**Solar seeding and drip-tape robot**

**Who and why**
- Vegetable growers who lack drivers at sowing time.
- One driverless pass sows a bed and lays its irrigation, mostly on the robot's own solar power.

**The job**
- Six rows, 200 mm apart, and two 16 mm drip tapes.
- Wheels stay off a bed 1.25 m wide.
- Sowing depth settable from 10 to 35 mm.
- Seed spacing down to 30 mm at 2 km/h, changed without swapping parts.
- Each row follows soil 40 mm higher or lower than its neighbours.
- Rows stay within 30 mm of the planned line.
- Seed outlets clear themselves of soil on the headland.
- Carries 40 kg of seed and spare tape, besides its two working rolls.
- Takes standard 1,500 m tape rolls: 440 mm across, 256 mm wide, 50 mm core, 14 kg.

**Driving**
- Top speed at least 3 km/h.
- Sows up a 5% grade on soft soil; stands on 15% without power.
- Keeps all wheels on the soil with 140 mm between left and right wheel paths.
- Turning radius at most 5 m at its middle; 150 mm under raised tools.
- Two hours' work at 2 km/h without sun.

**Limits**
- Parks in a bay 4.0 x 2.8 m behind a door 2.6 m high.
- At most 1,200 kg ready for work.
- 48 V battery system.
- Rain, dust, mud and stones; electrics to IP54.

**Safety**
- Anyone on either side can stop it by hand, to ISO 13850.
- It stops for a person in its path.

**Business**
- 50 machines a year.
- Build cost at most €32,000, with tooling spread over five years.
- Processes and suppliers are open.

The designer's answer:

**What one pass over a bed demands**

I size for the full 1,200 kg: 11.8 kN, or 2.94 kN a wheel. Soft soil resists with about a tenth of that, 1,177 N. A 5% grade adds 589 N, and six shallow openers add 480 N at an assumed 80 N each. The wheels must push 2,246 N. I estimate the tools and their tape at 190 kg. With 40 kg more, the lift carries 2.26 kN.

**Layout: keeping the rows on the line**

1. **Seeder between the axles.** The front wheels don't steer, and the knives run 1,168 mm behind them. One degree of heading error moves the rows 20 mm. Hung behind the rear wheels, they would run about 3.4 m back and move 60 mm.

2. **Four solar modules as the roof.** Two by two they measure 3,450 x 2,274 mm and give 1.64 kW. A third row would be 3,414 mm wide, too wide for the bay. Sowing takes 1,657 N x 0.56 m/s = 0.92 kW at the wheels, about 1.4 kW from the battery, plus some 0.25 kW for the rest. At their full rating the modules just about cover that; in weaker sun the battery adds the rest. Without sun, 80% of the 5.12 kWh battery lasts 2.5 hours.

3. **Rear wheels steer.** Skid steering needs no linkage, but at a friction of 0.5 the tyres resist with 5.9 kN x 1.15 m = 6.8 kN m. That asks 1,030 N m of each wheel, against a peak of 540. With steered wheels, turning the pair on the spot takes about 0.41 kN m. The 4 kN screw actuator on its 170 mm arm gives 0.56 kN m at 35 degrees. A tie rod with right- and left-hand threads sets the toe.

4. **The rear axle rocks 6 degrees each way.** On a rigid frame one wheel would lift, and three wheels push only 1,705 N. At 1,560 mm track, 6 degrees allows 163 mm between the wheel paths. The axle is a welded box on a 30 mm pin in bronze bushes. Its bending at the pivot is 2.94 kN x 0.78 m = 2.3 kN m, which puts 36 MPa in the 110 x 8 top plate.

**Four identical driven corners**

5. **Drive.** Each wheel has a 750 W, 48 V motor on a 140:1 planetary gearbox: 2.4 N m x 140 x 0.8 = 270 N m. On a 475 mm radius, four give 2,274 N. A 4 N m spring brake sits on each motor.

6. **Hub.** The spindle runs in two taper roller bearings, with the tyre's centre plane between them. The gearbox shaft floats in a spline, so it carries no wheel load. The kingpins use the same bearings, seal and nut.

7. **Knuckle.** At 200 a year, four laser-cut plates welded together need no pattern, as a casting would. This serves the cost aim. The same knuckle bolts to a kingpin at the rear and a fixed post in front.

**A frame that leaves room for the tools**

8. **Portal on two bases.** Four sheet-steel legs and two side beams span a rear deck and a front axle, leaving the middle free. The legs bolt on with M12 screws, so each weldment is jigged and coated alone. The front axle is 120 x 120 x 4 tube. From wheel to leg it bends with 2.94 kN x 0.284 m = 836 N m, about 12 MPa.

9. **Lift.** Two lower arms and a top link form a parallelogram, so the seeder stays level. At the top of its travel the seeder hangs 428 mm from the pivots and the rams pull at 227 mm: 2.26 x 428 / 227 = 4.26 kN. One 4 kN ram would be overloaded; two share it. They lock themselves. Slots at their lower pins let the seeder float, so the rams can't press it into the ground.

**Six rows on uneven soil**

10. **Each row trails on two parallel links.** It can drop 45 mm and rise 79 mm from working height. A rigid gang couldn't follow each row's soil. Two press rollers carry the row, and the knife slides in a slot for depths of 5 to 40 mm.

11. **A motor on every meter.** A ground-driven chain would need new sprockets for each spacing. Here 24 cells at 60 rpm drop 24 times a second, every 23 mm at 2 km/h.

12. **Air clears the openers.** A jet in each knife's heel blows soil from between its wings. One valve on a 20 l receiver feeds all six.

13. **Reels with a light drag.** A 77 N spring presses a cork lining on one hub, giving 0.7 N m against overrun. The spindles lie in open saddles, so a reel lifts out to the rear.

**Making 50 a year**

- Frames: S235 tube, sawn, and plate, laser-cut; welded, then powder-coated. Pieces under higher stress, such as the upper toolbar, row carrier, row sides, axle floor and steering arms, are S355.
- Boxes, hatches, doors and fascias: 2 mm sheet, laser-cut and folded with an inside radius of one thickness.
- Spindles, kingpins and their housings: turned C45, with ground bearing seats on the shafts.
- Wheel discs and reel flanges: laser-cut blanks, pressed for stiffness. Rims and tyres are bought.
- Meters, hoppers, hopper lids and latches: moulded, 300 of each a year, with draft and even walls. The flat meter lids are laser-cut, which saves a mould.
- Knives: 15 mm wear plate, cut and ground.
- Bought: drives, actuators, battery, modules, electronics other than the controller board, compressor, bearings and press wheels.

**Cables and hoses**

- Battery, main fuses, isolator, contactor and wheel drivers share the lower box. Computer, receiver and safety relay sit in the upper cabinet.
- One 14 mm cable serves each wheel. Cables going forward run in troughs behind the side beams, with slack at the steering, lift and rows.
- A 10 mm hose feeds the valve; 6 mm hoses feed the knives.

**Assembly and service**

1. Weld the deck; bolt on the battery box and slide in the battery.
2. Pin the rocking axle below; add knuckles, drives and steering.
3. Lower the portal on; bolt the front axle beneath it.
4. Pin in the lift links, the seeder and the rams.
5. Fit compressor, stop stations, cabinet, roof and wheels.

A meter lifts off with its motor and hopper once its latch is off and its lead unplugged. The press rollers' axles are 111 mm long, but the rows stand only 100 mm apart. With the rows level, most axles can't be drawn, so the row first comes off the bar, by two screws.

**Check against the brief**

- Six rows at 200 mm and two tapes: met. Someone must still peg the tapes at the start of each bed and cut them at its end, as nothing on the robot does. Whether the grower has someone for that at every bed is a question for the buyer. The tapes leave their guides between the axles, where no radar looks, so a stop button must stay pressed until whoever handles them is clear of the wheels.
- Bed of 1.25 m: met, 1,434 mm between tyres.
- Depth: met, 5 to 40 mm.
- Seed spacing: 23 mm by calculation; seeds per cell to be tested.
- Soil following: travel met, 45 mm down and 79 up. Only a row's own weight, about 12 kg, presses it in; hard soil is the weak case. Through the sloping links, an opener's 80 N drag lifts 74 of those 118 N off a row running 40 mm low. So the force isn't shown to suffice: the links need down-pressure springs, which aren't in the model yet.
- Rows within 30 mm: to be tested.
- Self-clearing outlets: to be tested.
- 40 kg load: the lift carries it, with 2.1 kN on each 4 kN ram, but room for it is missed. The hoppers hold about 0.8 litres each, and there is no rack for spare tape. Before release, the seeder needs a rack for two spare rolls, 28 kg, and larger hoppers for the other 12 kg.
- Tape rolls: met, with 50 mm spigots and 490 mm flanges 256 mm apart.
- Speed: met, 3.8 km/h.
- 5% grade: 2,246 N needed, 2,274 N continuous. The margin is thin and the soil figures are assumed; to be tested. If it falls short, a 160:1 gearbox gives about 2,590 N and still 3.4 km/h.
- Standing on 15%: met; the brakes hold 4.7 kN against 1.75 kN.
- 140 mm between paths: met, 163 mm.
- Turning radius: met, about 4.1 m.
- Clearance: met, 180 mm at the deepest knife setting.
- Two hours without sun: 2.5 by calculation; to be tested.
- Mostly on solar power: not shown; the modules must average over 0.83 kW, half their rating, in real sowing weather.
- Bay and door: met, 3,500 x 2,454 x 2,270 mm over antennas and aerial.
- Mass: the design estimate is 950 kg, though separate estimates of its parts add up to 1,035 kg. Both are below 1,200; to be weighed.
- 48 V: met for the battery system; the solar strings run at 62 V.
- IP54: to be tested. The boxes have seals and glands, but the motor covers are slotted, so the motors must be sealed themselves. So must the seed motors, rams, compressor, air valve and stop stations, for which no IP rating is set yet. Heat in the closed battery box also needs a test.
- Mud and stones: to be tested. The raked knives ride over stones, but only the rear press rollers have scrapers; the front ones need them too.
- Stop by hand: four stop stations, two on each side, on two channels; ISO 13850 to be assessed.
- Person in its path: ahead, a radar, to be tested. In reverse: missed, as nothing watches the rear and people could be run over. Before release, a second safety radar must face rearward and stop the robot through the same safety relay. The model still lacks this radar, the rack for spare rolls, the larger hoppers, the rows' down-pressure springs and the front rollers' scrapers.
- Cost: not costed. Parts, labour and a 250th of the tooling must still be added up against €32,000. Shared corners, welded knuckles and laser-cut lids serve it. Most large plates keep their laser-cut edges under the paint, which saves work but may rust there first. That stays open until the drawings have them descaled and rounded before coating.

design.py (build123d, millimetres) builds the pieces and their assembly, and ends with product, the parts list, where each made piece names the folder of its shop programs. Part 1 of 5:

FILE: design.py
"""Solar-powered seeding robot: four driven wheels, a rocking and steered rear axle, a lifted six-row seeder with two drip-tape reels.

x is forward, y to the left, z up. The green boxes are at the rear.
"""

import math
from contextlib import contextmanager

from build123d import *


BOTH = (-1, 1)
CENTRE = [(0, 0)]

# Chassis
WHEEL_R, AXLE_Z, TRACK = 475, 475, 1560
REAR_X, FRONT_X, KINGPIN_Y = -1185, 1120, 650
DECK_Z, PAD_T = 825, 15  # top of deck and front axle; the tapped pads on them
SEAT_Z = DECK_Z + PAD_T

# Wheel
TYRE_W, CARCASS_R, LUGS, BEAD_GRIP = 124, 447, 18, 0.6
RIM_SEAT_R, RIM_FLANGE_R, RIM_WELL_R, RIM_W = 356, 373, 332, 112
DISC_T, DISC_Z = 5, 56
DISC_LINE = [(0, DISC_Z), (114, DISC_Z), (160, 32), (RIM_WELL_R + 20, 8)]  # inner face: radius, height
WINDOW_R, WINDOW_AT = 230, 475
WHEEL_PCD, WHEEL_PILOT = 170, 130
WHEEL_BOLT, WHEEL_BOLT_PITCH, WHEEL_BOLT_L, WHEEL_BOLT_HOLE, WHEEL_BOLT_SEAT = 16, 1.5, 22, 17.5, 24  # 90 degree cone seats, masked from paint
WHEEL_CLOCK = {REAR_X: 75, FRONT_X: 50}

# Bearing cartridge of hubs and kingpins; z runs toward the flanged end
TAPER_BORE, TAPER_OD, TAPER_T, TAPER_CUP, SEAT_GRIP = 50, 80, 20, 15.5, 0.03
CUP_BACKS, SEAL_D, SEAL_Z, SEAL_T = (42, 72), 60, 96, 8
KM_OD, KM_T, KM_PITCH = 70, 11, 1.5
CARTRIDGE_D, CARTRIDGE_L, SHAFT_END, FLANGE_Z, FLANGE_T = 100, 105, 6, 108, 16
FACE_Z = FLANGE_Z + FLANGE_T
THREAD_TO, RELIEF_D = 19, 47.6
SLIDING_SEAT, TIGHT_SEAT = TAPER_BORE - 0.02, TAPER_BORE + 0.02  # ground; the nut moves the first cone to set the play, and the second is pressed on
HUB_FLANGE_D, HUB_FLANGE_T, GEAR_PCD = 170, 15, 145
SPINDLE_FLANGE_D, CAP_PCD, CAP_T, CAP_PILOT = 210, 84, 5, 36
KINGPIN_FLANGE_D, KINGPIN_PCD, DOWEL_D, DOWEL_IN = 104, 78, 10, 11
DIAMOND_D, DIAMOND_LAND, DIAMOND_W = 9.96, 2, 6  # the relieved head of the second pin of each pair takes up 0.1 of error in the holes' distance
KING_HOUSING_D, KING_HOUSING_T, KING_HOUSING_PCD, KING_CAP_PCD, KING_CAP_T = 160, 12, 132, 90, 5
SENSOR_PCD, SENSOR_WINDOW, MAGNET_D, MAGNET_H, MAGNET_STUD = 44, 20, 14, 9.5, 8

# Wheel drive
GEAR_D, GEAR_L, GEAR_FLANGE, GEAR_FLANGE_T, GEAR_SHAFT, GEAR_SHAFT_L = 115, 150, 130, 14, 32, 80
MOTOR_SQ, MOTOR_L = 80, 195
SPLINES, SPLINE_ROOT, SPLINE_W, SPLINE_PLAY = 6, 26, 6, 0.3  # ISO 14, 6 x 26 x 32, greased; it floats in the spindle

# Knuckle, about the crossing of kingpin and wheel axis; y is outboard
KNUCKLE_W, KNUCKLE_Y, KNUCKLE_T, KNUCKLE_LOW, KNUCKLE_HIGH = 200, 50, 12, -90, 83
KNUCKLE_SIDE_X, KNUCKLE_SIDE_T, KNUCKLE_TOP_T = 72, 8, 12
KNUCKLE_Z = AXLE_Z + KNUCKLE_HIGH + KNUCKLE_TOP_T
SKIN, RELIEF = 2, 1  # sheet of covers, boxes and fascia; the room between two flanges' bends
COVER_END, COVER_MOUTH, COVER_H, COVER_BEVEL = -335, -56, 70, 25
COVER_SCREWS, COVER_GROMMET, COVER_TAB = [(-36, -45), (-36, 15)], 30, (-22, 30)

# Rocking axle and steering
ARM_T, TIE_ARM, TIE_IN, STEER_ARM, LOCK_INNER, LOCK_OUTER = 12, 240, 65, 170, 35, 28.5
KING_TOP = KNUCKLE_Z + ARM_T + FACE_Z
BEAM_Z = KING_TOP - CARTRIDGE_L + KING_HOUSING_T
BEAM_W, BEAM_FLOOR_T, BEAM_WEB_H, BEAM_WEB_T, BEAM_TOP_T, BEAM_WEB_X = 110, 12, 62, 6, 8, 44
SOCKET_D, SOCKET_WALL = 110, 4  # a tube round each kingpin closes the axle's box
BEAM_WEB_L = 2 * (KINGPIN_Y - math.sqrt((SOCKET_D / 2) ** 2 - BEAM_WEB_X ** 2))
ROCK_Z, ROCK = BEAM_Z + BEAM_FLOOR_T + BEAM_WEB_H / 2, 6
ROCK_PIN, ROCK_BORE, ROCK_SLEEVE_D, ROCK_SLEEVE_L, ROCK_BUSH_L, ROCK_BUSH_T = 30, 34, 45, 139, 40, 2
ROCK_FLANGE, ROCK_LOCK, PIN_HEAD_T = 64, (0, 24), 5  # a screw through its flange keeps the pin from turning
NIPPLE_D, NIPPLE_PITCH, NIPPLE_TAP, GREASE_TO, GREASE_CROSS = 8, 1, 8, 60, 4
ROCK_CHEEK_X, ROCK_CHEEK_T, ROCK_STOP_Y, ROCK_STOP_T = 72, 10, 450, 10
ROCK_SADDLE, ROCK_SADDLE_T = (200, 170), 12
BALL_Z, BALL_REACH, TIE_AF = 21, 50, 22
STEER_SHUT, STEER_STROKE, STEER_LENGTH, STEER_EYE = 455, 200, 545, 28
JAW_W, JAW_T, JAW_BLOCK = 40, 10, (40, 70)  # the forks of the steering ram; their blocks lie so far from the pin

# Deck under the battery box
DECK_TUBE, DECK_W, DECK_PITCH, STUB_Y = (70, 70, 3), 1070, 140, 395
REAR_STUB_L, FRONT_STUB_L = 210, 160
PAD_L, PAD_W = 60, 40
DECK_WAY = (11, 18)  # holes for the shank and head of an M10 screw that comes from below

# Portal frame; leg outlines are x, z from the leg's foot
LEG_Y, LEG_IN, CHEEK_T, STRIP_T, STRIP_INSET = 496, 70, 4, 3, 4
FOOT_L, FOOT_W, FOOT_T = 270, 90, 12
FOOT_HOLES = [(109 * i, 18 * j) for i in BOTH for j in BOTH]
REAR_FOOT_X, FRONT_FOOT_X, LEG_Z = -1159, 1088, SEAT_Z + FOOT_T
BEAM_TUBE, SIDE_BEAM_Z, SIDE_BEAM_X = (70, 100, 3), 1490, (-1140, 940)
LEG_H, LEG_LAP = SIDE_BEAM_Z - LEG_Z, 90
REAR_LEG_BACK = [(19, LEG_H), (19, 605), (-131, 440), (-131, 120), (-16, 120), (-16, 0)]
REAR_LEG_FORE = [(79, 0), (79, 390), (289, 605), (289, LEG_H)]
FRONT_LEG_BACK = [(-520, LEG_H), (-520, 605), (-88, 300), (-88, 0)]
FRONT_LEG_FORE = [(87, 0), (87, 300), (-148, 490), (-148, LEG_H)]
REAR_LEG_HOLES, FRONT_LEG_HOLES = [(40, -26, 225), (30, 84, 510)], [(36, -38, 215)]
LEG_RING_W = 7  # a welded ring stands round the lower hole of each leg, which takes a lashing hook
REAR_STOP_AT, FRONT_STOP_AT, STOP_SCREWS, GROMMET_D = (144, 563), (-313, 563), [(-24, -24), (24, 24)], 16
CROSS_X, BEARER_TUBE, BEARER_AT = (-1105, 770), (70, 50, 3), (-46, 353)
CROSS_L = 2 * LEG_Y - LEG_IN - 2 * CHEEK_T
LEG_FACE = LEG_Y + LEG_IN / 2 + CHEEK_T
DUCT, DUCT_X, DUCT_Z, TIE_PITCH = (100, 30), (-860, 540), 1496, 200  # cable troughs behind the side beams

# Front axle
AXLE_TUBE, AXLE_L, POST_TUBE, POST_FOOT = (120, 120, 4), 1420, (100, 100, 4), 120
SADDLE_TUBE, SADDLE_L, SADDLE_BOLT, CAP_SHEET = (80, 120, 4), 140, (0, 25), 3

# Battery box and cabinet
BOX_X, BOX_L, BOX_W, BOX_H, HATCH_D, BORDER, FRAME_T = -1210, 626, 896, 310, 20, 22, 3
SEAM = 2.2  # between a box and the rim of its hatch or door
GASKET_W, GASKET_FREE, GASKET_T, GASKET_WALL, GASKET_IN = 15, 23, 21.1, 1.5, 8  # hollow; 20.2 between door and frame squeezes it by 2.8, of which 0.9 is drawn
BOX_BOLTS = [(250 * i, STUB_Y * j) for i in BOTH for j in BOTH]
STRAP_Y, STRAP_W, STRAP_T, BATTERY, BATTERY_X, RUNNER_Y = 162, 40, 3, (480, 260, 220), -1230, 90
STRAP_GAP, CUSHION_T, CUSHION_GAP = 1.5, 5, 3.5  # the battery slides in under the straps; foam lies between its ends and two stop bars
CRADLE_W, CRADLE_T, STOP_BAR_W, STOP_BAR_T, STOP_BAR_Z, STOP_BAR_Y = 340, 8, 40, 8, 63, 152
CLINCH_HOLE = 14
WALL_UNITS, WALL_UNIT_Z, WALL_UNIT_D, WALL_UNIT_L = {"Isolator": -230, "Solar switch": -150, "Charge socket": 225}, 165, 50, 60  # in the far wall
STRAP_BOLTS = [(REAR_X - BOX_X + DECK_PITCH / 2 * i, STRAP_Y * j) for i in BOTH for j in BOTH]
GLAND_D, LINK_X, LINK_YS = 25, -1340, (50, 110, 170)  # the cables between the boxes
FLOOR_GLANDS = [(265, y) for y in (-100, 0, 100)]
TOP_GLANDS = [*[(LINK_X - BOX_X, y) for y in LINK_YS], *[(265, y) for y in (-340, -270, 270, 340)]]
HATCH_HINGES, HINGE_D, HINGE_L, HINGE_PIN, HINGE_PIN_L = (-330, -110, 110, 330), 12, 30, 7, 34
TOGGLE_Z = {-1: 260, 1: 225}  # rear and front; the front levers swing out under the compressor tray
TOGGLE_PIVOT, BAIL_PIVOT, BAIL_WIRE, TOGGLE_REACH, TOGGLE_T = (0, 10), (-8, 7.4), 3.5, 29.5, 1.5
TOGGLE_RIVETS, CATCH_RIVETS, RIVET_HOLE = [(-13, 0), (-44, 0)], [(11, -9), (11, 9)], 4.2
PADLOCK_EYE, SHACKLE_D, SHACKLE_R, SHACKLE_L = (-28.5, 21.5), 4, 7.5, 20
CORD_D, CORD_Y, CORD_LUG, CORD_LUG_T, CORD_BACK, CORD_Z = 4, -405, 24, 4, 45, 250  # a cord stays each open hatch level
CABINET_BACK, CABINET_D, CABINET_W, CABINET_H, CABINET_Z, DOOR_D = -1155, 308, 880, 350, 1245, HATCH_D
DOOR_W, DOOR_HINGES, LOCK_AT, CABINET_POST = CABINET_W / 2 - 1.5, (110, 285), (-49, 185), 52
LOCK_D, LOCK_FLATS, LOCK_L, LOCK_CAM, LOCK_CAM_T = 16, 13.5, 25, 22, 3
VENT_AT, ACCESS_D = (-185, 295), 20
CABINET_FEET, WALL_BOLTS, WALL_BOLT_Z = (-350, 350), (-345, -135, 135, 345), 300
WALL_GLANDS, WALL_GLAND_Z = (-385, -315, 245, 315, 385), 38
PLATE_T, UNIT_L, UNIT_W, UNIT_EARS, EAR_T = 5, 160, 88, [(-90, 0), (90, 0)], 3.5
POWER_PLATE, POWER_PLATE_Y, POWER_SLOTS = (540, 228), 300, [(x, y) for y in (-62, 36) for x in (-112, 112)]
PANEL, PANEL_Y, PANEL_Z, PANEL_SLOTS = (250, 330), 240, 195, [(-15, y) for y in (-108, 0, 108)]
BRANCH_BLOCK, BRANCH_X, BRANCH_EARS, BRANCH_PITCH = (36, 100), 104, [(0, -60), (0, 60)], 20  # the 24 V fuses, above the navigation panel's units
BOARD, BOARD_T, BOARD_CORNER, SPACER_H, PLUG_H = (130, 90), 1.6, 3, 10, 9
BOARD_HOLES = [(60 * i, 40 * j) for i in (-1, 0, 1) for j in BOTH]
BOARD_PLUGS = {"supply": (-47, 37), "drive bus": (-32, 37), "computer bus": (-15, 37), "angle": (16, 37), "stop": (40, 37), "valve": (-40, -37)}

# Roof
ROOF_L, ROOF_W, ROOF_Z, FASCIA_H, FASCIA_LIP = 3500, 2330, 1780, 105, 24
MODULE, MODULE_GAP, MODULE_FIX = (1722, 1134, 35), 6, (435, 552)
MODULE_X, MODULE_Y = (MODULE[0] + MODULE_GAP) / 2, (MODULE[1] + MODULE_GAP) / 2
RAIL_TUBE, STRINGER_TUBE, STRINGER_L = (40, 60, 2), (50, 80, 2), 2800
ROOF_FOOT, ROOF_FOOT_T, ROOF_PAD_T, ROOF_FEET_X, ROOF_BOLTS = (80, 150), 10, 5, (-920, 640), [(0, -58), (0, 58)]
DOME_X, DOME_IN, STALK_D, STALK_L, STALK_STUD, WHIP_X = 88, 13, 20, 88, 15.875, -1052
ROOF_PAD_HOLE, RAIL_WAY = 18, (14, 25)  # wide holes under wide washers take up what the weldments stray
STALK_BLOCK = (120, 18, 10)

# Compressor tray
TRAY_TUBE, TRAY_X, TRAY_Y, TRAY_Z, TRAY_L, TRAY_W = (25, 25, 2), -655, -620, 1115, 590, 250
TANK_D, TANK_L, TANK_Z, TANK_FEET = 230, 580, 130, 205  # pump and switch are bought
HANGER_L, BRACE_RISE, BRACE_L, BRACE_BAR = 460, 235, 322, (4, 25)

# Lift; pivots are x, z
LIFT_PIVOT, HITCH, LINK_RISE, LIFT_Y = (1010, 775), (600, 650), 150, 315
LINK_L = math.dist(LIFT_PIVOT, HITCH)
ARM_TUBE, TOP_LINK_TUBE, TORQUE_TUBE, TORQUE_AT, LINK_END = (40, 70, 3), (40, 40, 3), (50, 50, 4), 120, 30
PIN_D, LUG_T, SLEEVE_D, SLEEVE_L, SLEEVE_BORE, END_PLAY = 16, 8, 25, 47, 18, 0.8
FORK_IN, WIDE_FORK = 48, 56  # close forks locate the right arm, the seeder and the top link; the others leave room for what the weldments stray
AXLE_FORKS = {-LIFT_Y: FORK_IN, 0: FORK_IN, LIFT_Y: WIDE_FORK}
HITCH_FORKS = {**AXLE_FORKS, 0: WIDE_FORK}
PIN_GRIP = FORK_IN + 2 * LUG_T
RAM_TOP, RAM_ON_ARM, RAM_LUG_T, RAM_SHUT, RAM_STROKE, RAM_EYE = (CROSS_X[1], 1440), (225, 90), 12, 450, 320, 38
FLOAT, FLOAT_LEAN = 40, 30  # the rams' lower pins lie in slots, so they lift the seeder but cannot press it down
LIFT_DOWN, LIFT_UP = 160, 105  # travel of the seeder; at its lowest, the rows can drop 45 and rise 79

# Seeder frame
TOOLBAR_X, UPPER_BAR, UPPER_Z, UPPER_L = 575, (50, 50, 5), 515, 1250
BAR_TUBE, LOWER_Z, LOWER_L, SIDE_Y, SIDE_FROM = (40, 40, 2.5), 395, 1400, 600, 80
ROW_BAR_X, ROW_BAR_Z, ROW_BAR_L, STAY_FROM, STAY_Z = 250, 500, 1400, 100, 470
CARRIER_TUBE, STAY_TUBE = (*BAR_TUBE[:2], 4), (20, 20, 2)
GUIDE_D, GUIDE_WALL, GUIDE_R, GUIDE_DROP, GUIDE_RUN, GUIDE_Y = 32, 2, 100, 250, 70, 400
SHIELD_T, VALVE_PLATE_T = 5, 6

# Row unit; x, z from the middle of the row bar's underside
ROWS, ROW_PITCH, ROW_IN, ROW_T = 6, 200, 92, 4
ROW_YS = [ROW_PITCH * (k - (ROWS - 1) / 2) for k in range(ROWS)]
ROLLERS, ROLLER_D, ROLLER_W, ROLLER_PIN = [(-635, -295), (45, -295)], 180, 80, 12
ROW_DECK_Z, ROW_DECK_T, ROW_DECK_X = -205, 5, (-470, -200)
ROW_OUTLINE = [(-658, -296), (-634, -319), (-545, -238), (-420, -238), (-530, -362), (-510, -378), (-400, -378), (-305, -355), (-285, -290), (-285, -250), (-130, -250),
               (-100, -238), (-50, -238), (25, -314), (64, -314), (76, -250), (110, -250), (110, -315), (165, -315), (165, ROW_DECK_Z), (40, ROW_DECK_Z), (-15, -160),
               (-45, ROW_DECK_Z), (-130, ROW_DECK_Z), (-184, -110, 14), (-212, -110, 14), (-230, ROW_DECK_Z), (-560, ROW_DECK_Z)]
ROW_LINK, ROW_HANG, ROW_SWING = 190, 45, 42  # each row trails on two parallel links, which hang at this slope on their stop
BAR_PIVOTS, BRACKET_EYE, BRACKET_NOTCH = {"lower": (-30, -52), "upper": (-60, 5)}, 16, BAR_TUBE[0] + 0.6
ROW_LINK_W, ROW_LINK_T, ROW_LINK_EYE, ROW_LINK_WEB, ROW_LINK_INSET, ROW_LINK_TAIL = ROW_IN - 3, 3, 15, 22, 20, 45
ROW_BUSH_D, ROW_BUSH_L, ROW_BUSH_FLANGE = 14, 6, 20
CLAMP_L, CLAMP_W, CLAMP_T, CLAMP_BOLTS, ROW_TOP_T = 84, 40, 12, [(-28, 0), (28, 0)], 12
SCRAPER_X, SCRAPER_Z, SCRAPER_L, SCRAPER_H, SCRAPER_T = -722, -255, 165, 20, 3
METER_X, METER_AXIS, METER_H, METER_SPAN, METER_WALL, METER_SCREWS = -308, 45, 95, (-67, 68), 3, [(-48, 24), (52, 56)]
METER_TOE, METER_TOE_H, METER_TAB, METER_TABS, OUTLET, CHUTE_R, INSERT_D, INSERT_L = -105, 10, 20, (-50, 50), 22, 37, 5, 8
KNOB_X, LATCH_L, LATCH_W, LATCH_T, LATCH_NOSE = -122, 168, 100, 15, 50
SEED_D, SEED_W, SEED_CELLS, SEED_CELL, SEED_CELL_DEPTH, SEED_GROOVE, SEED_GROOVE_D = 60, 40, 24, 5, 2.5, 1.3, 50
SHAFT_AF, SHAFT_L, SHAFT_FROM, SHAFT_SCREW_Z = 14, 34, 1, 9
SEED_MOTOR_D, SEED_MOTOR_L, SEED_MOTOR_PCD, SEED_MOTOR_BOSS, SEED_MOTOR_SHAFT, SEED_MOTOR_FLAT = 36, 110.5, 28, 22, 8, 7
BRUSH_ANGLE, BRUSH_BACK, BRUSH_T, BRUSH_SET, THUMB_D = 45, (42, 54), 8, 2, 4  # its back lies between these radii and slides 2 each way
EJECTOR_T, EJECTOR_RIB, EJECTOR_RIB_D, EJECTOR_NECK = 1, (-6.5, 7), 4, 2
METER_IN = SEED_W + 0.6
METER_DRAFT, METER_ROOT_R, METER_CORNER_R, RIB_ROOT_R = 0.5, METER_WALL / 3, METER_WALL / 2, METER_WALL / 4
BRUSH_CHAMFER = 0.6  # it clears the rounded roots of its guide
NECK, NECK_L, HOPPER_X, HOPPER_W, HOPPER_KNEE, HOPPER_H, HOPPER_WALL, LID_SKIRT = (40, METER_IN - 0.1), 12, (-122, 22), 92, 55, 90, 2, 12
HOPPER_CORNER_R, KNEE_R, NECK_R, NECK_TOP = 6, 8, HOPPER_WALL / 2, 0.2  # on the hopper's outside
LIP, LIP_H, LID_ROOM, LID_BEAD = 1.2, 2, 1.7, 0.6  # the soft lid snaps under a lip
FUNNEL_D, FUNNEL_MOUTH, FUNNEL_H, FUNNEL_SOCKET, SEED_TUBE_D, SEED_TUBE_WALL, SEED_TUBE_L = 50, 47, 40, 6, 14, 1, 86

# Opener; x, z from the heel of the knife
TREAD_Z, SOWING_DEPTH, DEPTH_RANGE = ROLLERS[0][1] - ROLLER_D / 2, 20, (5, 40)
HEEL = (METER_X + 10, TREAD_Z - SOWING_DEPTH)
KNIFE_T, KNIFE_LAND, KNIFE_BEVEL, KNIFE_EDGE, KNIFE_BOLTS = 15, 1, 30, [(30, 0), (80, 55)], [(30, 93), (30, 133)]
KNIFE_OUTLINE = [(0, 0), *KNIFE_EDGE, (50, 80, 10), (50, 145, 4), (0, 145, 4)]
JET_PORT, JET_PORT_DEPTH, JET_D, JET_L, JET_LEAN, JET_AXIS = (17, 79), 8, 2.5, 28, 30, 13
WING_T, WING_OUTLINE = 3, [(12, 0), (12, 100), (-35, 100, 6), (-35, 30, 6), (-15, 0, 6)]
HOLDER_T, HOLDER_SLOT, HOLDER_X, HOLDER_FOOT = 8, 8.5, (16, 44, 86), 58
COVERER_AT, COVERER_T, COVERER_H, COVERER_FOOT, COVERER_L, COVERER_TURN, COVERER_SCREWS = (-390, -366), 4, 50, 50, 58, 30, (12, 34)

# Reels: spindle height, near flange's inner face, posts, spindle's ends
REELS = [(865, -464, (-660, 60), (-685, 85)), (1030, 135, (460, 630), (60, 655))]
REEL_D, REEL_T, ROLL_D, ROLL_W, CORE_D, REEL_SPINDLE = 490, 3, 440, 256, 50, 20
SPINDLE_FIT, SPINDLE_NECK, FLANGE_HOLE, FLANGE_SINK = REEL_SPINDLE - 0.05, 19.2, 4.5, 9  # the bearings' land is bare, and the painted ends are thinner
STAR_R, STAR_H, STAR_SLOPE, RIM_BEAD = (200, 85), 3, 9, (208, 238)
REEL_HUB_D, REEL_HUB_T, REEL_HUB_L, REEL_PCD, REEL_BEARING = 80, 7.5, 20, 66, (20, 42, 12)
POST_STUB, POST_STUB_L, REEL_POST_TUBE, REEL_POST_Z, POST_SCREWS_Z, POST_TAP_DEPTH = (30, 30, 2), 120, (35, 35, 2), 570, (590, 640), 14
HEAD_BELOW, HEAD_ABOVE, HEAD_T, HEAD_SPINE, HANDLE_D, HANDLE_UP, HANDLE_R, HANDLE_OUT = 22, 32, 12, 24, 8, 45, 14, 28
HEAD_SLOT, HEAD_SLOT_RISE = SPINDLE_NECK + 0.6, 25  # reel and spindle lift out of the posts to the rear
COLLAR_D, COLLAR_L, COLLAR_NOSE, DRAG_T, DRAG_SPRING, DRAG_WIRE, DRAG_FITTED, DRAG_FREE = 52, 14, 2, 3, 32, 3, 25, 33
LINING_T, DETENT_HOLE = 2, 6.2  # 77 N on the cork drags each reel with 0.7 N m

SCREW_WAY = (9, 15)  # holes for an M8 screw's shank and head
EDGE_BREAK = 0.3
FOOT_UP = (Align.CENTER, Align.CENTER, Align.MIN)


# ---------------------------------------------------------------- sketches and features

def ring_of(count, pcd, start=45):
    return [(pcd / 2 * math.cos(a), pcd / 2 * math.sin(a)) for k in range(count) for a in [math.radians(start + 360 * k / count)]]


def holes_of(d, points):
    return [(d, x, y) for x, y in points]


def toward(point, length, degrees):
    return point[0] + length * math.cos(math.radians(degrees)), point[1] + length * math.sin(math.radians(degrees))


def rod(d, z0, z1, at=CENTRE, plane=Plane.XY, mode=Mode.ADD):
    with Locations(*[plane.location * Pos(x, y, z0) for x, y in at]):
        Cylinder(d / 2, z1 - z0, align=FOOT_UP, mode=mode)


def bore(d, z0, z1, at=CENTRE, plane=Plane.XY):
    rod(d, z0, z1, at, plane, Mode.SUBTRACT)


def drilled(d, depth, plane):
    """A blind hole along the plane's z, with the drill's point."""
    bore(d, 0, depth, plane=plane)
    with Locations(plane.offset(depth)):
        Cone(d / 2, 0, 0.3 * d, align=FOOT_UP, mode=Mode.SUBTRACT)


def block(x0, x1, y0, y1, z0, z1, mode=Mode.ADD):
    with Locations((x0, y0, z0)):
        Box(x1 - x0, y1 - y0, z1 - z0, align=Align.MIN, mode=mode)


def outline(points, radius=0, plane=Plane.XY):
    """A polygon; a point's third number, or else radius, rounds its corner."""
    turning = sum(a[0] * b[1] - a[1] * b[0] for a, b in zip(points, points[1:] + points[:1]))
    with BuildSketch(plane) as sketch:
        Polygon(*[p[:2] for p in points[::1 if turning > 0 else -1]], align=None)
        for p in points:
            if r := (p[2] if len(p) > 2 else radius):
                fillet(sketch.vertices().sort_by_distance((*p[:2], 0))[0], r)
    return sketch.sketch


def oblong(w, h, r=0, at=(0, 0), plane=Plane.XY):
    return outline([(at[0] + i * w / 2, at[1] + j * h / 2) for i, j in ((-1, -1), (1, -1), (1, 1), (-1, 1))], r, plane)


def slot(start, end, width):
    """Between the centres of its round ends."""
    with BuildSketch() as sketch:
        SlotCenterPoint(((start[0] + end[0]) / 2, (start[1] + end[1]) / 2), end, width)
    return sketch.sketch


def blob(*circles):
    """Circles (x, y, r), each joined to the first by tangents."""
    (x0, y0, r0), *others = circles
    with BuildSketch() as sketch:
        for x, y, r in others:
            way, lean = math.atan2(y - y0, x - x0), math.acos((r0 - r) / math.hypot(x - x0, y - y0))
            Polygon(*[(cx + cr * math.cos(way + s * lean), cy + cr * math.sin(way + s * lean))
                      for cx, cy, cr, s in ((x0, y0, r0, -1), (x, y, r, -1), (x, y, r, 1), (x0, y0, r0, 1))], align=None)
        for x, y, r in circles:
            with Locations((x, y)):
                Circle(r)
    return sketch.sketch


def beside(path, gap):
    """The path moved to its left."""
    lefts = [Vector(a[1] - b[1], b[0] - a[0]).normalized() for a, b in zip(path, path[1:])]
    mitres = [(p + q) / (1 + p.dot(q)) for p, q in zip(lefts[:1] + lefts, lefts + lefts[-1:])]
    return [(p[0] + gap * m.X, p[1] + gap * m.Y) for p, m in zip(path, mitres)]


def folded(path, t, plane=Plane.XY):
    """Section of a sheet that lies left of the path, bent with an inside radius of one thickness."""
    turns = [0, *[1 if (b[0] - a[0]) * (c[1] - b[1]) > (b[1] - a[1]) * (c[0] - b[0]) else -1 for a, b, c in zip(path, path[1:], path[2:])], 0]
    right = [(*p, {0: 0, 1: 2 * t, -1: t}[k]) for p, k in zip(path, turns)]
    left = [(*p, {0: 0, 1: t, -1: 2 * t}[k]) for p, k in zip(beside(path, t), turns)]
    return outline(right + left[::-1], 0, plane)


def channel(w, depth, t, plane):
    return folded([(-w / 2, depth), (-w / 2, 0), (w / 2, 0), (w / 2, depth)], t, plane)


def stepped(z, *steps, edge=0.5, hollow=False):
    """A turned line (r, z) from steps of (diameter, up to z), its outside edges broken."""
    line, out = [], -1 if hollow else 1
    for k, (d, to) in enumerate(steps):
        proud = [not 0 <= n < len(steps) or out * (d - steps[n][0]) > 2 * edge + 1.5 for n in (k - 1, k + 1)]
        line += [(d / 2 - out * edge, z), (d / 2, z + edge)] if proud[0] else [(d / 2, z)]
        line += [(d / 2, to - edge), (d / 2 - out * edge, to)] if proud[1] else [(d / 2, to)]
        z = to
    return line


def lathe_section(outside, inside=None):
    return outline(outside + (inside or [(0, outside[0][1]), (0, outside[-1][1])])[::-1], 0, Plane.XZ)


def plate(sketch, t, holes=(), windows=()):
    """A flat piece with round holes (d, x, y) and windows."""
    with BuildPart() as part:
        extrude(sketch, t, dir=(0, 0, 1))
        for d, x, y in holes:
            bore(d, 0, t, [(x, y)])
        for window in windows:
            extrude(window, t, dir=(0, 0, 1), mode=Mode.SUBTRACT)
    return part.part


def box_tube(section, length, upright=(), sideways=(), way=SCREW_WAY):
    """Hollow section along z. At each z of upright a screw bears inside its upper wall, put in through the lower; sideways are cross holes (d, z)."""
    w, h, wall = section
    with BuildPart() as part:
        with BuildSketch():
            RectangleRounded(w, h, 2 * wall)
            RectangleRounded(w - 2 * wall, h - 2 * wall, wall, mode=Mode.SUBTRACT)
        extrude(amount=length)
        for z in upright:
            bore(way[0], -h, 0, [(0, z)], Plane.XZ)
            bore(way[1], 0, h, [(0, z)], Plane.XZ)
        for d, z in sideways:
            bore(d, -w, w, [(0, z)], Plane.YZ)
    return part.part


def turned(outside, inside=None):
    with BuildPart() as part:
        revolve(lathe_section(outside, inside), Axis.Z)
    return part.part


def sleeve(od, inner, length):
    with BuildPart() as part:
        rod(od, 0, length)
        bore(inner, 0, length)
    return part.part


def drafted(sketch, height, angle):
    """Walls along z that lean inward by the angle."""
    for wall in extrude(sketch, height, dir=(0, 0, 1), mode=Mode.PRIVATE).solids():
        add(wall.draft([f for f in wall.faces() if abs(f.normal_at().Z) < 0.5], Plane.XY, angle))


def corners(sketch):
    """The vertices at which its edges aren't tangent."""
    ends = [(e @ t, e % t) for e in sketch.edges() for t in (0, 1)]
    return [v for v in sketch.vertices() for a, b in [[way for at, way in ends if (at - Vector(v)).length < 1e-4]] if a.cross(b).length > 0.01]


def inside_edges(part):
    """The edges in its sharp inside corners."""
    normals = {}
    for face in part.faces():
        for edge in face.edges():
            normals.setdefault(edge, []).append(face.normal_at(edge @ 0.5))
    return [edge for edge, (a, *others) in normals.items() for b in others if a.get_angle(b) > 20 and part.is_inside(edge @ 0.5 + (a - b) * 0.05)]


def tray(w, h, depth, rim_holes=(), window=None):
    """A sheet with four flanges toward +z; rim_holes (d, y, z) go through the two at the ends of w."""
    with BuildPart() as part:
        extrude(channel(w, depth, SKIN, Plane.XZ), h / 2 - 2 * SKIN - RELIEF, both=True)
        extrude(channel(h, depth, SKIN, Plane.YZ), w / 2 - 2 * SKIN - RELIEF, both=True)
        for d, y, z in rim_holes:
            bore(d, -w, w, [(y, z)], Plane.YZ)
        if window:
            extrude(window, SKIN, dir=(0, 0, 1), mode=Mode.SUBTRACT)
    return part.part


def pin_line(d, grip, groove, clip, head=None, play=END_PLAY):
    """A headed pin, its head under z = 0, with a DIN 471 groove beyond the grip."""
    return stepped(-PIN_HEAD_T, (head or d + 8, 0), (d - 0.1, grip + play), (groove, grip + play + clip), (d - 0.1, grip + clip + 4.5), edge=0.8)


# ---------------------------------------------------------------- wheels

def make_tyre():
    half = TYRE_W / 2
    flank = [(RIM_SEAT_R - BEAD_GRIP, 50), (RIM_FLANGE_R + 1, 50), (RIM_FLANGE_R + 4, 56), (398, half - 2), (420, half - 4), (437, 48), (CARCASS_R - 1, 30)]
    crest = WHEEL_R - 1
    lug_limit = outline([(408, -54), (416, -half - 1), (crest - 7, -half), (crest, -25), (crest, 25), (crest - 7, half), (416, half + 1), (408, 54)], 0, Plane.XZ)
    lugs = {}
    for side in BOTH:
        with BuildPart() as bar:
            extrude(outline([(-31, -9 * side), (-11, -12 * side), (22, 36 * side), (34, (half + 4) * side), (7, (half + 4) * side), (-2, 40 * side)], 0, Plane.YZ.offset(400)), 80)
            extrude(lug_limit, 50, both=True, mode=Mode.INTERSECT)
        lugs[side] = bar.part
    with BuildPart() as part:
        revolve(outline([*[(p[0], -p[1], *p[2:]) for p in flank], (CARCASS_R + 2, 0), *flank[::-1]], 0, Plane.XZ), Axis.Z)
        for side in BOTH:
            with PolarLocations(0, LUGS, start_angle=90 / LUGS * side):
                add(lugs[side])
        revolve(outline([(RIM_SEAT_R - 1, -38), (400, -47), (424, -40), (CARCASS_R - 14, -24), (CARCASS_R - 14, 24), (424, 40), (400, 47), (RIM_SEAT_R - 1, 38)], 0, Plane.XZ),
                Axis.Z, mode=Mode.SUBTRACT)
    return part.part


def make_rim():
    """ETRTO W4 x 28 drop-centre rim, with its valve."""
    half = RIM_W / 2
    tyre_side = [(RIM_FLANGE_R, 50), (RIM_SEAT_R, 50), (RIM_SEAT_R, 34), (RIM_WELL_R + 3, 25)]
    air_side = [(RIM_WELL_R, 27), (RIM_SEAT_R - 3, 36), (RIM_SEAT_R - 3, 53), (RIM_FLANGE_R - 6, half), (RIM_FLANGE_R, half)]
    with BuildPart() as part:
        revolve(outline([*[(r, -z) for r, z in air_side[::-1]], *air_side, *tyre_side, *[(r, -z) for r, z in tyre_side[::-1]]], 0, Plane.XZ), Axis.Z)
        rod(9, RIM_WELL_R - 20, RIM_WELL_R + 1, [(0, 20)], Plane.YZ)
    return part.part


def disc_faces():
    """Inner and outer face of the dished disc, as lines (r, z, corner radius)."""
    inner = [(*p, r) for p, r in zip(DISC_LINE, (0, 40, 60 + DISC_T, 0))]
    outer = [(*p, r) for p, r in zip(beside(DISC_LINE, DISC_T), (0, 40 + DISC_T, 60, 0))]
    return inner, outer


def make_wheel_disc():
    inner, outer = disc_faces()
    with BuildPart() as part:
        revolve(outline(inner + outer[::-1], 0, Plane.XZ), Axis.Z)
        rod(2 * RIM_WELL_R, 0, 2 * DISC_Z, mode=Mode.INTERSECT)
        bore(2 * WINDOW_R, 0, 2 * DISC_Z, ring_of(4, 2 * WINDOW_AT, 0))
        bore(WHEEL_PILOT + 0.5, 0, 2 * DISC_Z)
        with Locations(*[(x, y, DISC_Z + DISC_T) for x, y in ring_of(6, WHEEL_PCD, 0)]):
            CounterSinkHole(WHEEL_BOLT_HOLE / 2, WHEEL_BOLT_SEAT / 2, counter_sink_angle=90)
    return part.part


# ---------------------------------------------------------------- hubs and kingpins

def housing_bore(start):
    return stepped(start, (TAPER_OD - SEAT_GRIP, CUP_BACKS[0]), (TAPER_OD - 8, CUP_BACKS[1]), (TAPER_OD - SEAT_GRIP, CARTRIDGE_L), edge=0.8, hollow=True)


SHAFT_STEPS = [(TAPER_BORE, THREAD_TO), (RELIEF_D, CUP_BACKS[0] - TAPER_T), (SLIDING_SEAT, CUP_BACKS[1] - 2), (TIGHT_SEAT, CUP_BACKS[1] + TAPER_T), (SEAL_D, FLANGE_Z)]
PILOT_TOP = FACE_Z + 10
HUB_HOUSING = stepped(1 - KNUCKLE_T, (CARTRIDGE_D - 0.1, 0), (HUB_FLANGE_D, HUB_FLANGE_T), (CARTRIDGE_D, CARTRIDGE_L), edge=0.8), housing_bore(1 - KNUCKLE_T)
KINGPIN_HOUSING = stepped(0, (CARTRIDGE_D - 0.1, CARTRIDGE_L - KING_HOUSING_T), (KING_HOUSING_D, CARTRIDGE_L), edge=0.8), housing_bore(0)
SPINDLE = (stepped(SHAFT_END, *SHAFT_STEPS, (SPINDLE_FLANGE_D, FACE_Z), (WHEEL_PILOT, PILOT_TOP), edge=1),
           stepped(SHAFT_END, (SPLINE_ROOT + SPLINE_PLAY, GEAR_SHAFT_L), (CAP_PILOT, PILOT_TOP), edge=0.8, hollow=True))
KINGPIN = stepped(SHAFT_END, *SHAFT_STEPS, (KINGPIN_FLANGE_D, FACE_Z), edge=1), None
HUB_CAP = stepped(-4, (CAP_PILOT - 0.2, 0), (CAP_PCD + 22, CAP_T), (56, CAP_T + 8), (30, CAP_T + 20), edge=1), None
CAP_TAP_DEPTH = 14
KING_HOUSING_BOLTS, DOWELS = ring_of(4, KING_HOUSING_PCD, 0), ring_of(2, KINGPIN_PCD, 0)  # a dowel and a diamond pin set the wheel's toe


def make_hub_housing():
    with BuildPart() as part:
        revolve(lathe_section(*HUB_HOUSING), Axis.Z)
        bore(10, 0, HUB_FLANGE_T, ring_of(4, GEAR_PCD))
    return part.part


def spline_ribs(play):
    """The outline of the spline's ribs, from the edge of its core outward."""
    half, tip = (SPLINE_W + play) / 2, (GEAR_SHAFT + play) / 2
    root = math.sqrt((SPLINE_ROOT / 2) ** 2 - half ** 2)
    return [toward(toward((0, 0), x, a), y, a + 90) for a in range(0, 360, 360 // SPLINES) for x, y in ((root, -half), (tip, -half), (tip, half), (root, half))]


def make_spindle():
    with BuildPart() as part:
        revolve(lathe_section(*SPINDLE), Axis.Z)
        extrude(outline(spline_ribs(SPLINE_PLAY)), PILOT_TOP, mode=Mode.SUBTRACT)
        bore(WHEEL_BOLT, FLANGE_Z, FACE_Z, ring_of(6, WHEEL_PCD, 0))
        bore(6, PILOT_TOP - CAP_TAP_DEPTH, PILOT_TOP, ring_of(4, CAP_PCD))
    return part.part


def make_hub_cap():
    with BuildPart() as part:
        revolve(lathe_section(*HUB_CAP), Axis.Z)
        bore(6.6, 0, CAP_T, ring_of(4, CAP_PCD))
    return part.part


def make_kingpin_housing():
    with BuildPart() as part:
        revolve(lathe_section(*KINGPIN_HOUSING), Axis.Z)
        bore(11, CARTRIDGE_L - KING_HOUSING_T, CARTRIDGE_L, KING_HOUSING_BOLTS)
        bore(5, 0, CAP_TAP_DEPTH, ring_of(2, KING_CAP_PCD, 0))
    return part.part


def make_kingpin():
    with BuildPart() as part:
        revolve(lathe_section(*KINGPIN), Axis.Z)
        bore(12, FLANGE_Z, FACE_Z, ring_of(4, KINGPIN_PCD))
        bore(DOWEL_D - SEAT_GRIP, FLANGE_Z, FACE_Z, DOWELS)
        bore(MAGNET_STUD, SHAFT_END, SHAFT_END + CAP_TAP_DEPTH)
    return part.part


def make_kingpin_cap(tapped=()):
    with BuildPart() as part:
        rod(CARTRIDGE_D + 4, 0, KING_CAP_T)
        bore(5.5, 0, KING_CAP_T, ring_of(2, KING_CAP_PCD, 0))
        if tapped:
            bore(4, 0, KING_CAP_T, tapped)
            bore(SENSOR_WINDOW, 0, KING_CAP_T)
    return part.part


def make_sensor_cap():
    """The kingpin's magnet stands in its window, 1.5 under the sensor."""
    return make_kingpin_cap(ring_of(2, SENSOR_PCD, 0))


def make_magnet():
    """Its brass holder centres it in the kingpin and keeps it 7 off the steel."""
    with BuildPart() as part:
        extrude(hexagon(MAGNET_D), 5)
        rod(MAGNET_D, 5, MAGNET_H)
        rod(MAGNET_STUD, -10, 0)
    return part.part


def make_angle_sensor():
    """Its ears lie fore and aft, and its lead leaves between them, along the axle."""
    with BuildPart() as part:
        extrude(oblong(SENSOR_PCD + 12, 20, 8), 5)
        rod(32, 0, 16)
        bore(4.5, 0, 5, ring_of(2, SENSOR_PCD, 0))
    return part.part


def make_taper_cup():
    return turned([(TAPER_OD / 2, 0), (TAPER_OD / 2, TAPER_CUP)], [(34, 0), (38, TAPER_CUP)])


def make_taper_cone():
    return turned([(33.95, 0), (37.95, TAPER_CUP), (37, 17), (32, 17), (32, TAPER_T)], [(TAPER_BORE / 2, 0), (TAPER_BORE / 2, TAPER_T)])


def make_shaft_seal():
    with BuildPart() as part:
        rod(TAPER_OD, 0, SEAL_T)
        bore(TAPER_OD - 5, 0, 5)
        rod(SEAL_D + 5, 1, 5)
        bore(SEAL_D, 0, SEAL_T)
    return part.part


def make_bearing_nut():
    with BuildPart() as part:
        revolve(lathe_section([(30.5, 0), (KM_OD / 2, 3), (KM_OD / 2, KM_T)], [(TAPER_BORE / 2, 0), (TAPER_BORE / 2, KM_T)]), Axis.Z)
        with PolarLocations(KM_OD / 2, 4):
            Box(5, 6, 2 * KM_T, mode=Mode.SUBTRACT)
    return part.part


def make_gearbox():
    with BuildPart() as part:
        extrude(oblong(GEAR_FLANGE, GEAR_FLANGE, 12), -GEAR_FLANGE_T)
        rod(GEAR_D, -GEAR_L + 25, 0)
        extrude(oblong(90, 90, 8, plane=Plane.XY.offset(-GEAR_L)), 25)
        rod(TAPER_OD - 0.08, 0, 7)
        bore(40.1, -20, 7)
        bore(11, -GEAR_FLANGE_T, 0, ring_of(4, GEAR_PCD))
    return part.part


def make_gearbox_shaft():
    with BuildPart() as part:
        extrude(outline(spline_ribs(0)), GEAR_SHAFT_L)
        rod(SPLINE_ROOT, 0, GEAR_SHAFT_L)
        revolve(lathe_section(stepped(0, (GEAR_SHAFT, GEAR_SHAFT_L), edge=1)), Axis.Z, mode=Mode.INTERSECT)
        rod(40, -20, 9)
    return part.part


def make_wheel_motor():
    with BuildPart() as part:
        extrude(oblong(MOTOR_SQ, MOTOR_SQ, 10), -120)
        rod(MOTOR_SQ - 2, -165, -120)  # spring brake
        rod(60, -MOTOR_L, -165)  # encoder
        rod(24, -MOTOR_L - 15, -MOTOR_L)  # plug
    return part.part


# ---------------------------------------------------------------- knuckles

def make_knuckle_plate():
    return plate(outline([(-KNUCKLE_W / 2, KNUCKLE_LOW, 25), (KNUCKLE_W / 2, KNUCKLE_LOW, 25), (KNUCKLE_W / 2, KNUCKLE_HIGH), (-KNUCKLE_W / 2, KNUCKLE_HIGH)]),
                 KNUCKLE_T, [(CARTRIDGE_D + 0.3, 0, 0), *holes_of(11, ring_of(4, GEAR_PCD))])


def make_knuckle_side():
    return plate(outline([(-KNUCKLE_Y, -COVER_H), (KNUCKLE_Y, KNUCKLE_LOW + 8), (KNUCKLE_Y, KNUCKLE_HIGH), (-KNUCKLE_Y, KNUCKLE_HIGH)]), KNUCKLE_SIDE_T, holes_of(6, COVER_SCREWS))


def make_knuckle_top():
    return plate(outline([(-KNUCKLE_W / 2, KNUCKLE_Y + KNUCKLE_T), (-88, -55, 8), (88, -55, 8), (KNUCKLE_W / 2, KNUCKLE_Y + KNUCKLE_T)]), KNUCKLE_TOP_T,
                 holes_of(13.5, ring_of(4, KINGPIN_PCD)) + holes_of(DOWEL_D, DOWELS))


COVER_X = KNUCKLE_SIDE_X + KNUCKLE_SIDE_T + SKIN
COVER_PATH = [(COVER_X, -COVER_H), (COVER_X, COVER_H - COVER_BEVEL), (COVER_X - COVER_BEVEL, COVER_H), (COVER_BEVEL - COVER_X, COVER_H), (-COVER_X, COVER_H - COVER_BEVEL), (-COVER_X, -COVER_H)]


def make_motor_cover():
    with BuildPart() as part:
        extrude(folded(COVER_PATH, SKIN, Plane.XZ.offset(-COVER_END)), COVER_TAB[0] - COVER_END, dir=(0, 1, 0))
        block(-COVER_X, COVER_X, COVER_MOUTH, 0, COVER_TAB[1], COVER_H, Mode.SUBTRACT)
        for length, high, y, z in ((150, 8, -170, 28), (220, 26, -185, -10), (110, 8, -160, -48)):
            extrude(oblong(length, high, 3, (y, z), Plane.YZ), COVER_X, both=True, mode=Mode.SUBTRACT)
        bore(6.6, -COVER_X, COVER_X, COVER_SCREWS, Plane.YZ)
    return part.part


def make_motor_cover_end():
    return plate(outline(COVER_PATH, 2 * SKIN), SKIN, [(COVER_GROMMET, 0, 0)])


# ---------------------------------------------------------------- rocking axle and steering

STEER_BASE_Y = STEER_LENGTH - KINGPIN_Y
ROCK_SLEEVE = stepped(0, (ROCK_SLEEVE_D, ROCK_SLEEVE_L)), stepped(0, (ROCK_BORE - SEAT_GRIP, ROCK_SLEEVE_L), hollow=True)
ROCK_GRIP = 2 * (ROCK_CHEEK_X + ROCK_CHEEK_T)
ROCK_PIN_LINE = pin_line(ROCK_PIN, ROCK_GRIP, 28.6, 1.6, ROCK_FLANGE), None
JAW_GAP = BEAM_Z - KNUCKLE_Z - ARM_T
STEER_GRIP, STEER_PLAY = ARM_T + JAW_GAP + JAW_T, 0.4
STEERING_PIN = pin_line(PIN_D, STEER_GRIP, 15.2, 1.3, play=STEER_PLAY), None
TIE_L = 2 * (KINGPIN_Y - TIE_IN - BALL_REACH)
TIE_TAP_DEPTH = 30


def beam_outline(end, ear):
    with BuildSketch() as sketch:
        Rectangle(BEAM_W, 2 * KINGPIN_Y)
        with Locations((0, -KINGPIN_Y), (0, KINGPIN_Y)):
            Circle(end)
        if ear:
            add(blob((0, STEER_BASE_Y, BEAM_W / 2 - 1), (-STEER_ARM, STEER_BASE_Y, 22)))
    return sketch.sketch


def make_axle_floor():
    return plate(beam_outline(KING_HOUSING_D / 2, True), BEAM_FLOOR_T, [(PIN_D + 0.25, -STEER_ARM, STEER_BASE_Y), *[(CARTRIDGE_D + 0.3, 0, s * KINGPIN_Y) for s in BOTH],
                                                                       *[(10, x, y + s * KINGPIN_Y) for s in BOTH for x, y in KING_HOUSING_BOLTS]])


def make_axle_top():
    return plate(beam_outline(64, False), BEAM_TOP_T, [(CARTRIDGE_D + 1, 0, s * KINGPIN_Y) for s in BOTH])


def make_axle_web():
    return plate(oblong(BEAM_WEB_L, BEAM_WEB_H), BEAM_WEB_T, [(ROCK_SLEEVE_D + 0.3, 0, 0)])


def make_kingpin_socket():
    return sleeve(SOCKET_D, SOCKET_D - 2 * SOCKET_WALL, BEAM_WEB_H)


def make_rock_pin():
    """Grease goes in at its flange and comes out between the bushes."""
    with BuildPart() as part:
        revolve(lathe_section(*ROCK_PIN_LINE), Axis.Z)
        bore(9, -PIN_HEAD_T, 0, [ROCK_LOCK])
        bore(NIPPLE_D, -PIN_HEAD_T, NIPPLE_TAP - PIN_HEAD_T)
        drilled(NIPPLE_D - NIPPLE_PITCH, GREASE_TO + GREASE_CROSS, Plane.XY)
        bore(GREASE_CROSS, 0, ROCK_PIN, [(0, GREASE_TO)], Plane.YZ)
    return part.part


def make_grease_nipple():
    with BuildPart() as part:
        revolve(lathe_section([(NIPPLE_D / 2, -5.5), (NIPPLE_D / 2, 3), (2.4, 5), (3.25, 7.5), (3.25, 8.5), (2, 10.5)]), Axis.Z)
        extrude(hexagon(9), 3)
    return part.part


def make_rock_bush():
    return turned([(21, -ROCK_BUSH_T), (21, 0), (ROCK_BORE / 2, 0), (ROCK_BORE / 2, ROCK_BUSH_L - ROCK_BUSH_T)], [(ROCK_PIN / 2, -ROCK_BUSH_T), (ROCK_PIN / 2, ROCK_BUSH_L - ROCK_BUSH_T)])


def make_rock_saddle():
    """It takes the cheeks' load into the walls of both deck beams."""
    return plate(oblong(*ROCK_SADDLE, 8), ROCK_SADDLE_T)


def make_rock_cheek():
    top = DECK_Z - DECK_TUBE[1] - ROCK_SADDLE_T - ROCK_Z
    return plate(outline([(-75, top), (-62, -42, 25), (62, -42, 25), (75, top)]), ROCK_CHEEK_T, [(ROCK_PIN, 0, 0), (8, *ROCK_LOCK)])


def make_rock_stop():
    """Its lower edge lies on the axle at full rock."""
    edge = lambda y: (BEAM_WEB_H / 2 + BEAM_TOP_T) / math.cos(math.radians(ROCK)) + (ROCK_STOP_Y + y) * math.tan(math.radians(ROCK))
    top = DECK_Z - ROCK_Z - 12
    return plate(outline([(-30, edge(-30)), (30, edge(30)), (30, top, 4), (-30, top, 4)]), ROCK_STOP_T)


def steering_arm(side, driven):
    ears = [(TIE_ARM, -side * TIE_IN), *[(-STEER_ARM, 0)] * driven]
    return plate(blob((0, 0, 56), *[(*e, 20) for e in ears]), ARM_T,
                 [*holes_of(13.5, ring_of(4, KINGPIN_PCD)), *holes_of(DOWEL_D, DOWELS), (12, *ears[0]), *holes_of(PIN_D + 0.25, ears[1:])])


def make_driven_arm():
    return steering_arm(-1, True)


def make_idle_arm():
    return steering_arm(1, False)

def make_fork_jaw():
    """About the steering ram's pin."""
    with BuildSketch() as sketch:
        Circle(JAW_W / 2)
        Rectangle(JAW_BLOCK[1], JAW_W, align=(Align.MIN, Align.CENTER))
    return plate(sketch.sketch, JAW_T, [(PIN_D + 0.25, 0, 0)])


def make_fork_block():
    return plate(oblong(JAW_BLOCK[1] - JAW_BLOCK[0], JAW_W), JAW_GAP)


def make_tie_rod():
    """Its upper end is tapped left-handed, so turning it sets the toe."""
    with BuildPart() as part:
        extrude(hexagon(TIE_AF), TIE_L)
        bore(12, 0, TIE_TAP_DEPTH)
        bore(12, TIE_L - TIE_TAP_DEPTH, TIE_L)
    return part.part


def make_ball_stud():
    with BuildPart() as part:
        rod(12, -ARM_T - 2, 0)
        extrude(hexagon(17), 6)
        rod(11, 6, BALL_Z)
        with Locations((0, 0, BALL_Z)):
            Sphere(9.95)
    return part.part


def make_ball_housing():
    with BuildPart() as part:
        rod(30, -8, 12)
        fillet(part.edges().sort_by(Axis.Z)[-1], 5)
        rod(12, 12, BALL_REACH + 22, plane=Plane.YZ)
        Sphere(10, mode=Mode.SUBTRACT)
        bore(13, -8, 0)
    return part.part


def actuator_barrel(shut, eye):
    """Screw actuator: its rear pin lies along y at the origin, the rod points to +z and the motor lies at -x."""
    with BuildPart() as part:
        rod(32, -eye / 2, eye / 2, plane=Plane.XZ)
        block(-16, 16, -eye / 2, eye / 2, 0, 36)
        rod(46, 36, shut - 40)
        rod(50, shut - 40, shut - 25)
        bore(PIN_D + 0.1, -eye, eye, plane=Plane.XZ)
        bore(30.2, 84, shut)
    return part.part


def make_actuator_motor():
    with BuildPart() as part:
        extrude(oblong(122, 62, 24, (-32, 0), Plane.XY.offset(36)), 48)
        rod(58, 84, 165, [(-60, 0)])
        fillet(part.edges().group_by(Axis.Z)[-1], 4)
        bore(46, 36, 84)
    return part.part


def actuator_rod(shut, eye):
    """Its pin is at the origin."""
    with BuildPart() as part:
        rod(30, 86 - shut, -20)
        rod(22, -20, 0)
        rod(32, -eye / 2, eye / 2, plane=Plane.XZ)
        bore(PIN_D + 0.1, -eye, eye, plane=Plane.XZ)
    return part.part


# ---------------------------------------------------------------- deck, portal and front axle

def make_tapped_pad():
    return plate(oblong(PAD_L, PAD_W), PAD_T, [(10, 0, 0)])


def make_deck_pad():
    return plate(oblong(PAD_L, PAD_W), PAD_T, [(DECK_WAY[0], 0, 0)])


def make_leg_pad():
    return plate(oblong(FOOT_L, FOOT_W), PAD_T, holes_of(12, FOOT_HOLES))


def make_leg_foot():
    return plate(oblong(FOOT_L, FOOT_W, 6), FOOT_T, holes_of(13.5, FOOT_HOLES))


def cheek(back, fore, holes, stop, screws, windows=()):
    """A leg's side: it laps the side beam. The stop station's lead passes through it."""
    points = [(back[0][0], LEG_H + LEG_LAP), *back[1:], *fore[:-1], (fore[-1][0], LEG_H + LEG_LAP)]
    return plate(outline([(*p, 6 if p[1] else 0) for p in points]), CHEEK_T, [*holes, (GROMMET_D, *stop), *[(4, stop[0] + x, stop[1] + z) for x, z in screws]], windows)


def bearer_window():
    return oblong(BEARER_TUBE[0] + 0.2, BEARER_TUBE[1] + 0.2, 2 * BEARER_TUBE[2], BEARER_AT)


def make_rear_outer_cheek():
    return cheek(REAR_LEG_BACK, REAR_LEG_FORE, REAR_LEG_HOLES, REAR_STOP_AT, STOP_SCREWS, [bearer_window()])


def make_rear_inner_cheek():
    return cheek([*REAR_LEG_BACK[:3], (REAR_LEG_BACK[2][0], 0)], REAR_LEG_FORE, REAR_LEG_HOLES[1:], REAR_STOP_AT, [], [bearer_window()])


def make_front_cheek():
    return cheek(FRONT_LEG_BACK, FRONT_LEG_FORE, FRONT_LEG_HOLES, FRONT_STOP_AT, STOP_SCREWS)


def leg_strip(path):
    return plate(folded(beside(path, STRIP_INSET), STRIP_T), LEG_IN)


def leg_ring(hole):
    return sleeve(hole[0] + 2 * LEG_RING_W, hole[0], CHEEK_T)


def end_cap(section, holes=()):
    return plate(oblong(section[0] - 2, section[1] - 2, 2 * section[2]), CAP_SHEET, holes)


def make_post_foot():
    return plate(oblong(POST_FOOT, POST_FOOT, 8), KNUCKLE_TOP_T, holes_of(12, ring_of(4, KINGPIN_PCD)) + holes_of(DOWEL_D - SEAT_GRIP, DOWELS))


def lug(root, t, r=26, window=None):
    """A pin's eye at the origin, standing on the edge that root's points give."""
    with BuildSketch() as sketch:
        Circle(r)
        ends = [(x, y, math.atan2(y, x) + s * math.acos(r / math.hypot(x, y))) for (x, y), s in ((root[0], -1), (root[-1], 1))]
        touch = [(r * math.cos(a), r * math.sin(a)) for _, _, a in ends]
        add(outline([(0, 0), touch[0], *root, touch[1]]))
    return plate(sketch.sketch, t, windows=[window]) if window else plate(sketch.sketch, t, [(PIN_D + 0.25, 0, 0)])


def make_arm_lug():
    x = FRONT_X - AXLE_TUBE[0] / 2 - LIFT_PIVOT[0]
    return lug([(x, -55), (x, 42)], LUG_T)


def make_top_link_lug():
    x, z = FRONT_X - LIFT_PIVOT[0], DECK_Z - LIFT_PIVOT[1] - LINK_RISE
    return lug([(x - 50, z), (x + 50, z)], LUG_T)


def make_ram_hanger():
    z = SIDE_BEAM_Z - RAM_TOP[1]
    return lug([(28, z), (-28, z)], RAM_LUG_T, 22)


def make_tray_brace():
    return plate(oblong(*BRACE_BAR), BRACE_L)


def make_roof_pad():
    return plate(oblong(*ROOF_FOOT, 6), ROOF_PAD_T, holes_of(ROOF_PAD_HOLE, ROOF_BOLTS))


def grommet(hole, inner, t):
    r = hole / 2
    return turned([(r + 0.5, -2), (r + 0.8, 0), (r, 0), (r, t), (r + 2, t), (r + 2, t + 2)], [(inner / 2, -2), (inner / 2, t + 2)])


def make_cable_trough():
    length = DUCT_X[1] - DUCT_X[0]
    with BuildPart() as part:
        extrude(channel(*DUCT, SKIN, Plane.YZ), length, dir=(1, 0, 0))
        bore(8, 0, SKIN, [(x, 35 * s) for x in range(TIE_PITCH // 2, length, TIE_PITCH) for s in BOTH])  # for ties, and to drain
    return part.part


def make_stop_box():
    with BuildPart() as part:
        extrude(oblong(68, 68, 7), 53)
        fillet(part.edges().group_by(Axis.Z)[-1], 3)
        bore(4.5, 0, 6, STOP_SCREWS)
        bore(9, 6, 53, STOP_SCREWS)
    return part.part


def make_stop_head():
    return turned([(14.5, 53), (14.5, 64), (11, 64), (11, 73), (20, 76), (20, 86), (15, 91), (6, 92)])


def make_radar():
    with BuildPart() as part:
        extrude(oblong(70, 116, 8), 25)
        extrude(oblong(64, 80, 8), 32)
        bore(4.5, 0, 25, VALVE_SCREWS)
    return part.part


# ---------------------------------------------------------------- battery box and cabinet

DOOR_TAB = 12, 60
HINGE_GROOVE, HINGE_CLIP_Z = 6.7, HINGE_L + 0.4
HATCH_RIM = BOX_L / 2 + SEAM
HATCH_AXIS = (BOX_L + SEAM) / 2, -HINGE_D / 2
CORD_ON_BOX, CORD_ON_HATCH = (BOX_L / 2 - CORD_BACK, BOX_H - SKIN - CORD_LUG), (HATCH_RIM + HATCH_D - SKIN - CORD_LUG, CORD_Z)
CORD_L = math.dist(CORD_ON_BOX, (HATCH_AXIS[0] + CORD_ON_HATCH[1] - HATCH_AXIS[1], HATCH_AXIS[1] + HATCH_AXIS[0] - CORD_ON_HATCH[0]))


def hinge_barrel(z0, z1):
    """A drop: its corner is welded on."""
    rod(HINGE_D, z0, z1)
    block(0, HINGE_D / 2, 0, HINGE_D / 2, z0, z1)


def make_hinge_pin():
    with BuildPart() as part:
        hinge_barrel(-HINGE_L, 0)
        rod(HINGE_PIN, 0, HINGE_CLIP_Z)
        rod(HINGE_GROOVE, 0, HINGE_PIN_L)
        rod(HINGE_PIN, HINGE_CLIP_Z + 0.9, HINGE_PIN_L)
    return part.part


def make_hinge_socket():
    with BuildPart() as part:
        hinge_barrel(0, HINGE_L)
        bore(HINGE_PIN + 0.2, 0, HINGE_L)
    return part.part
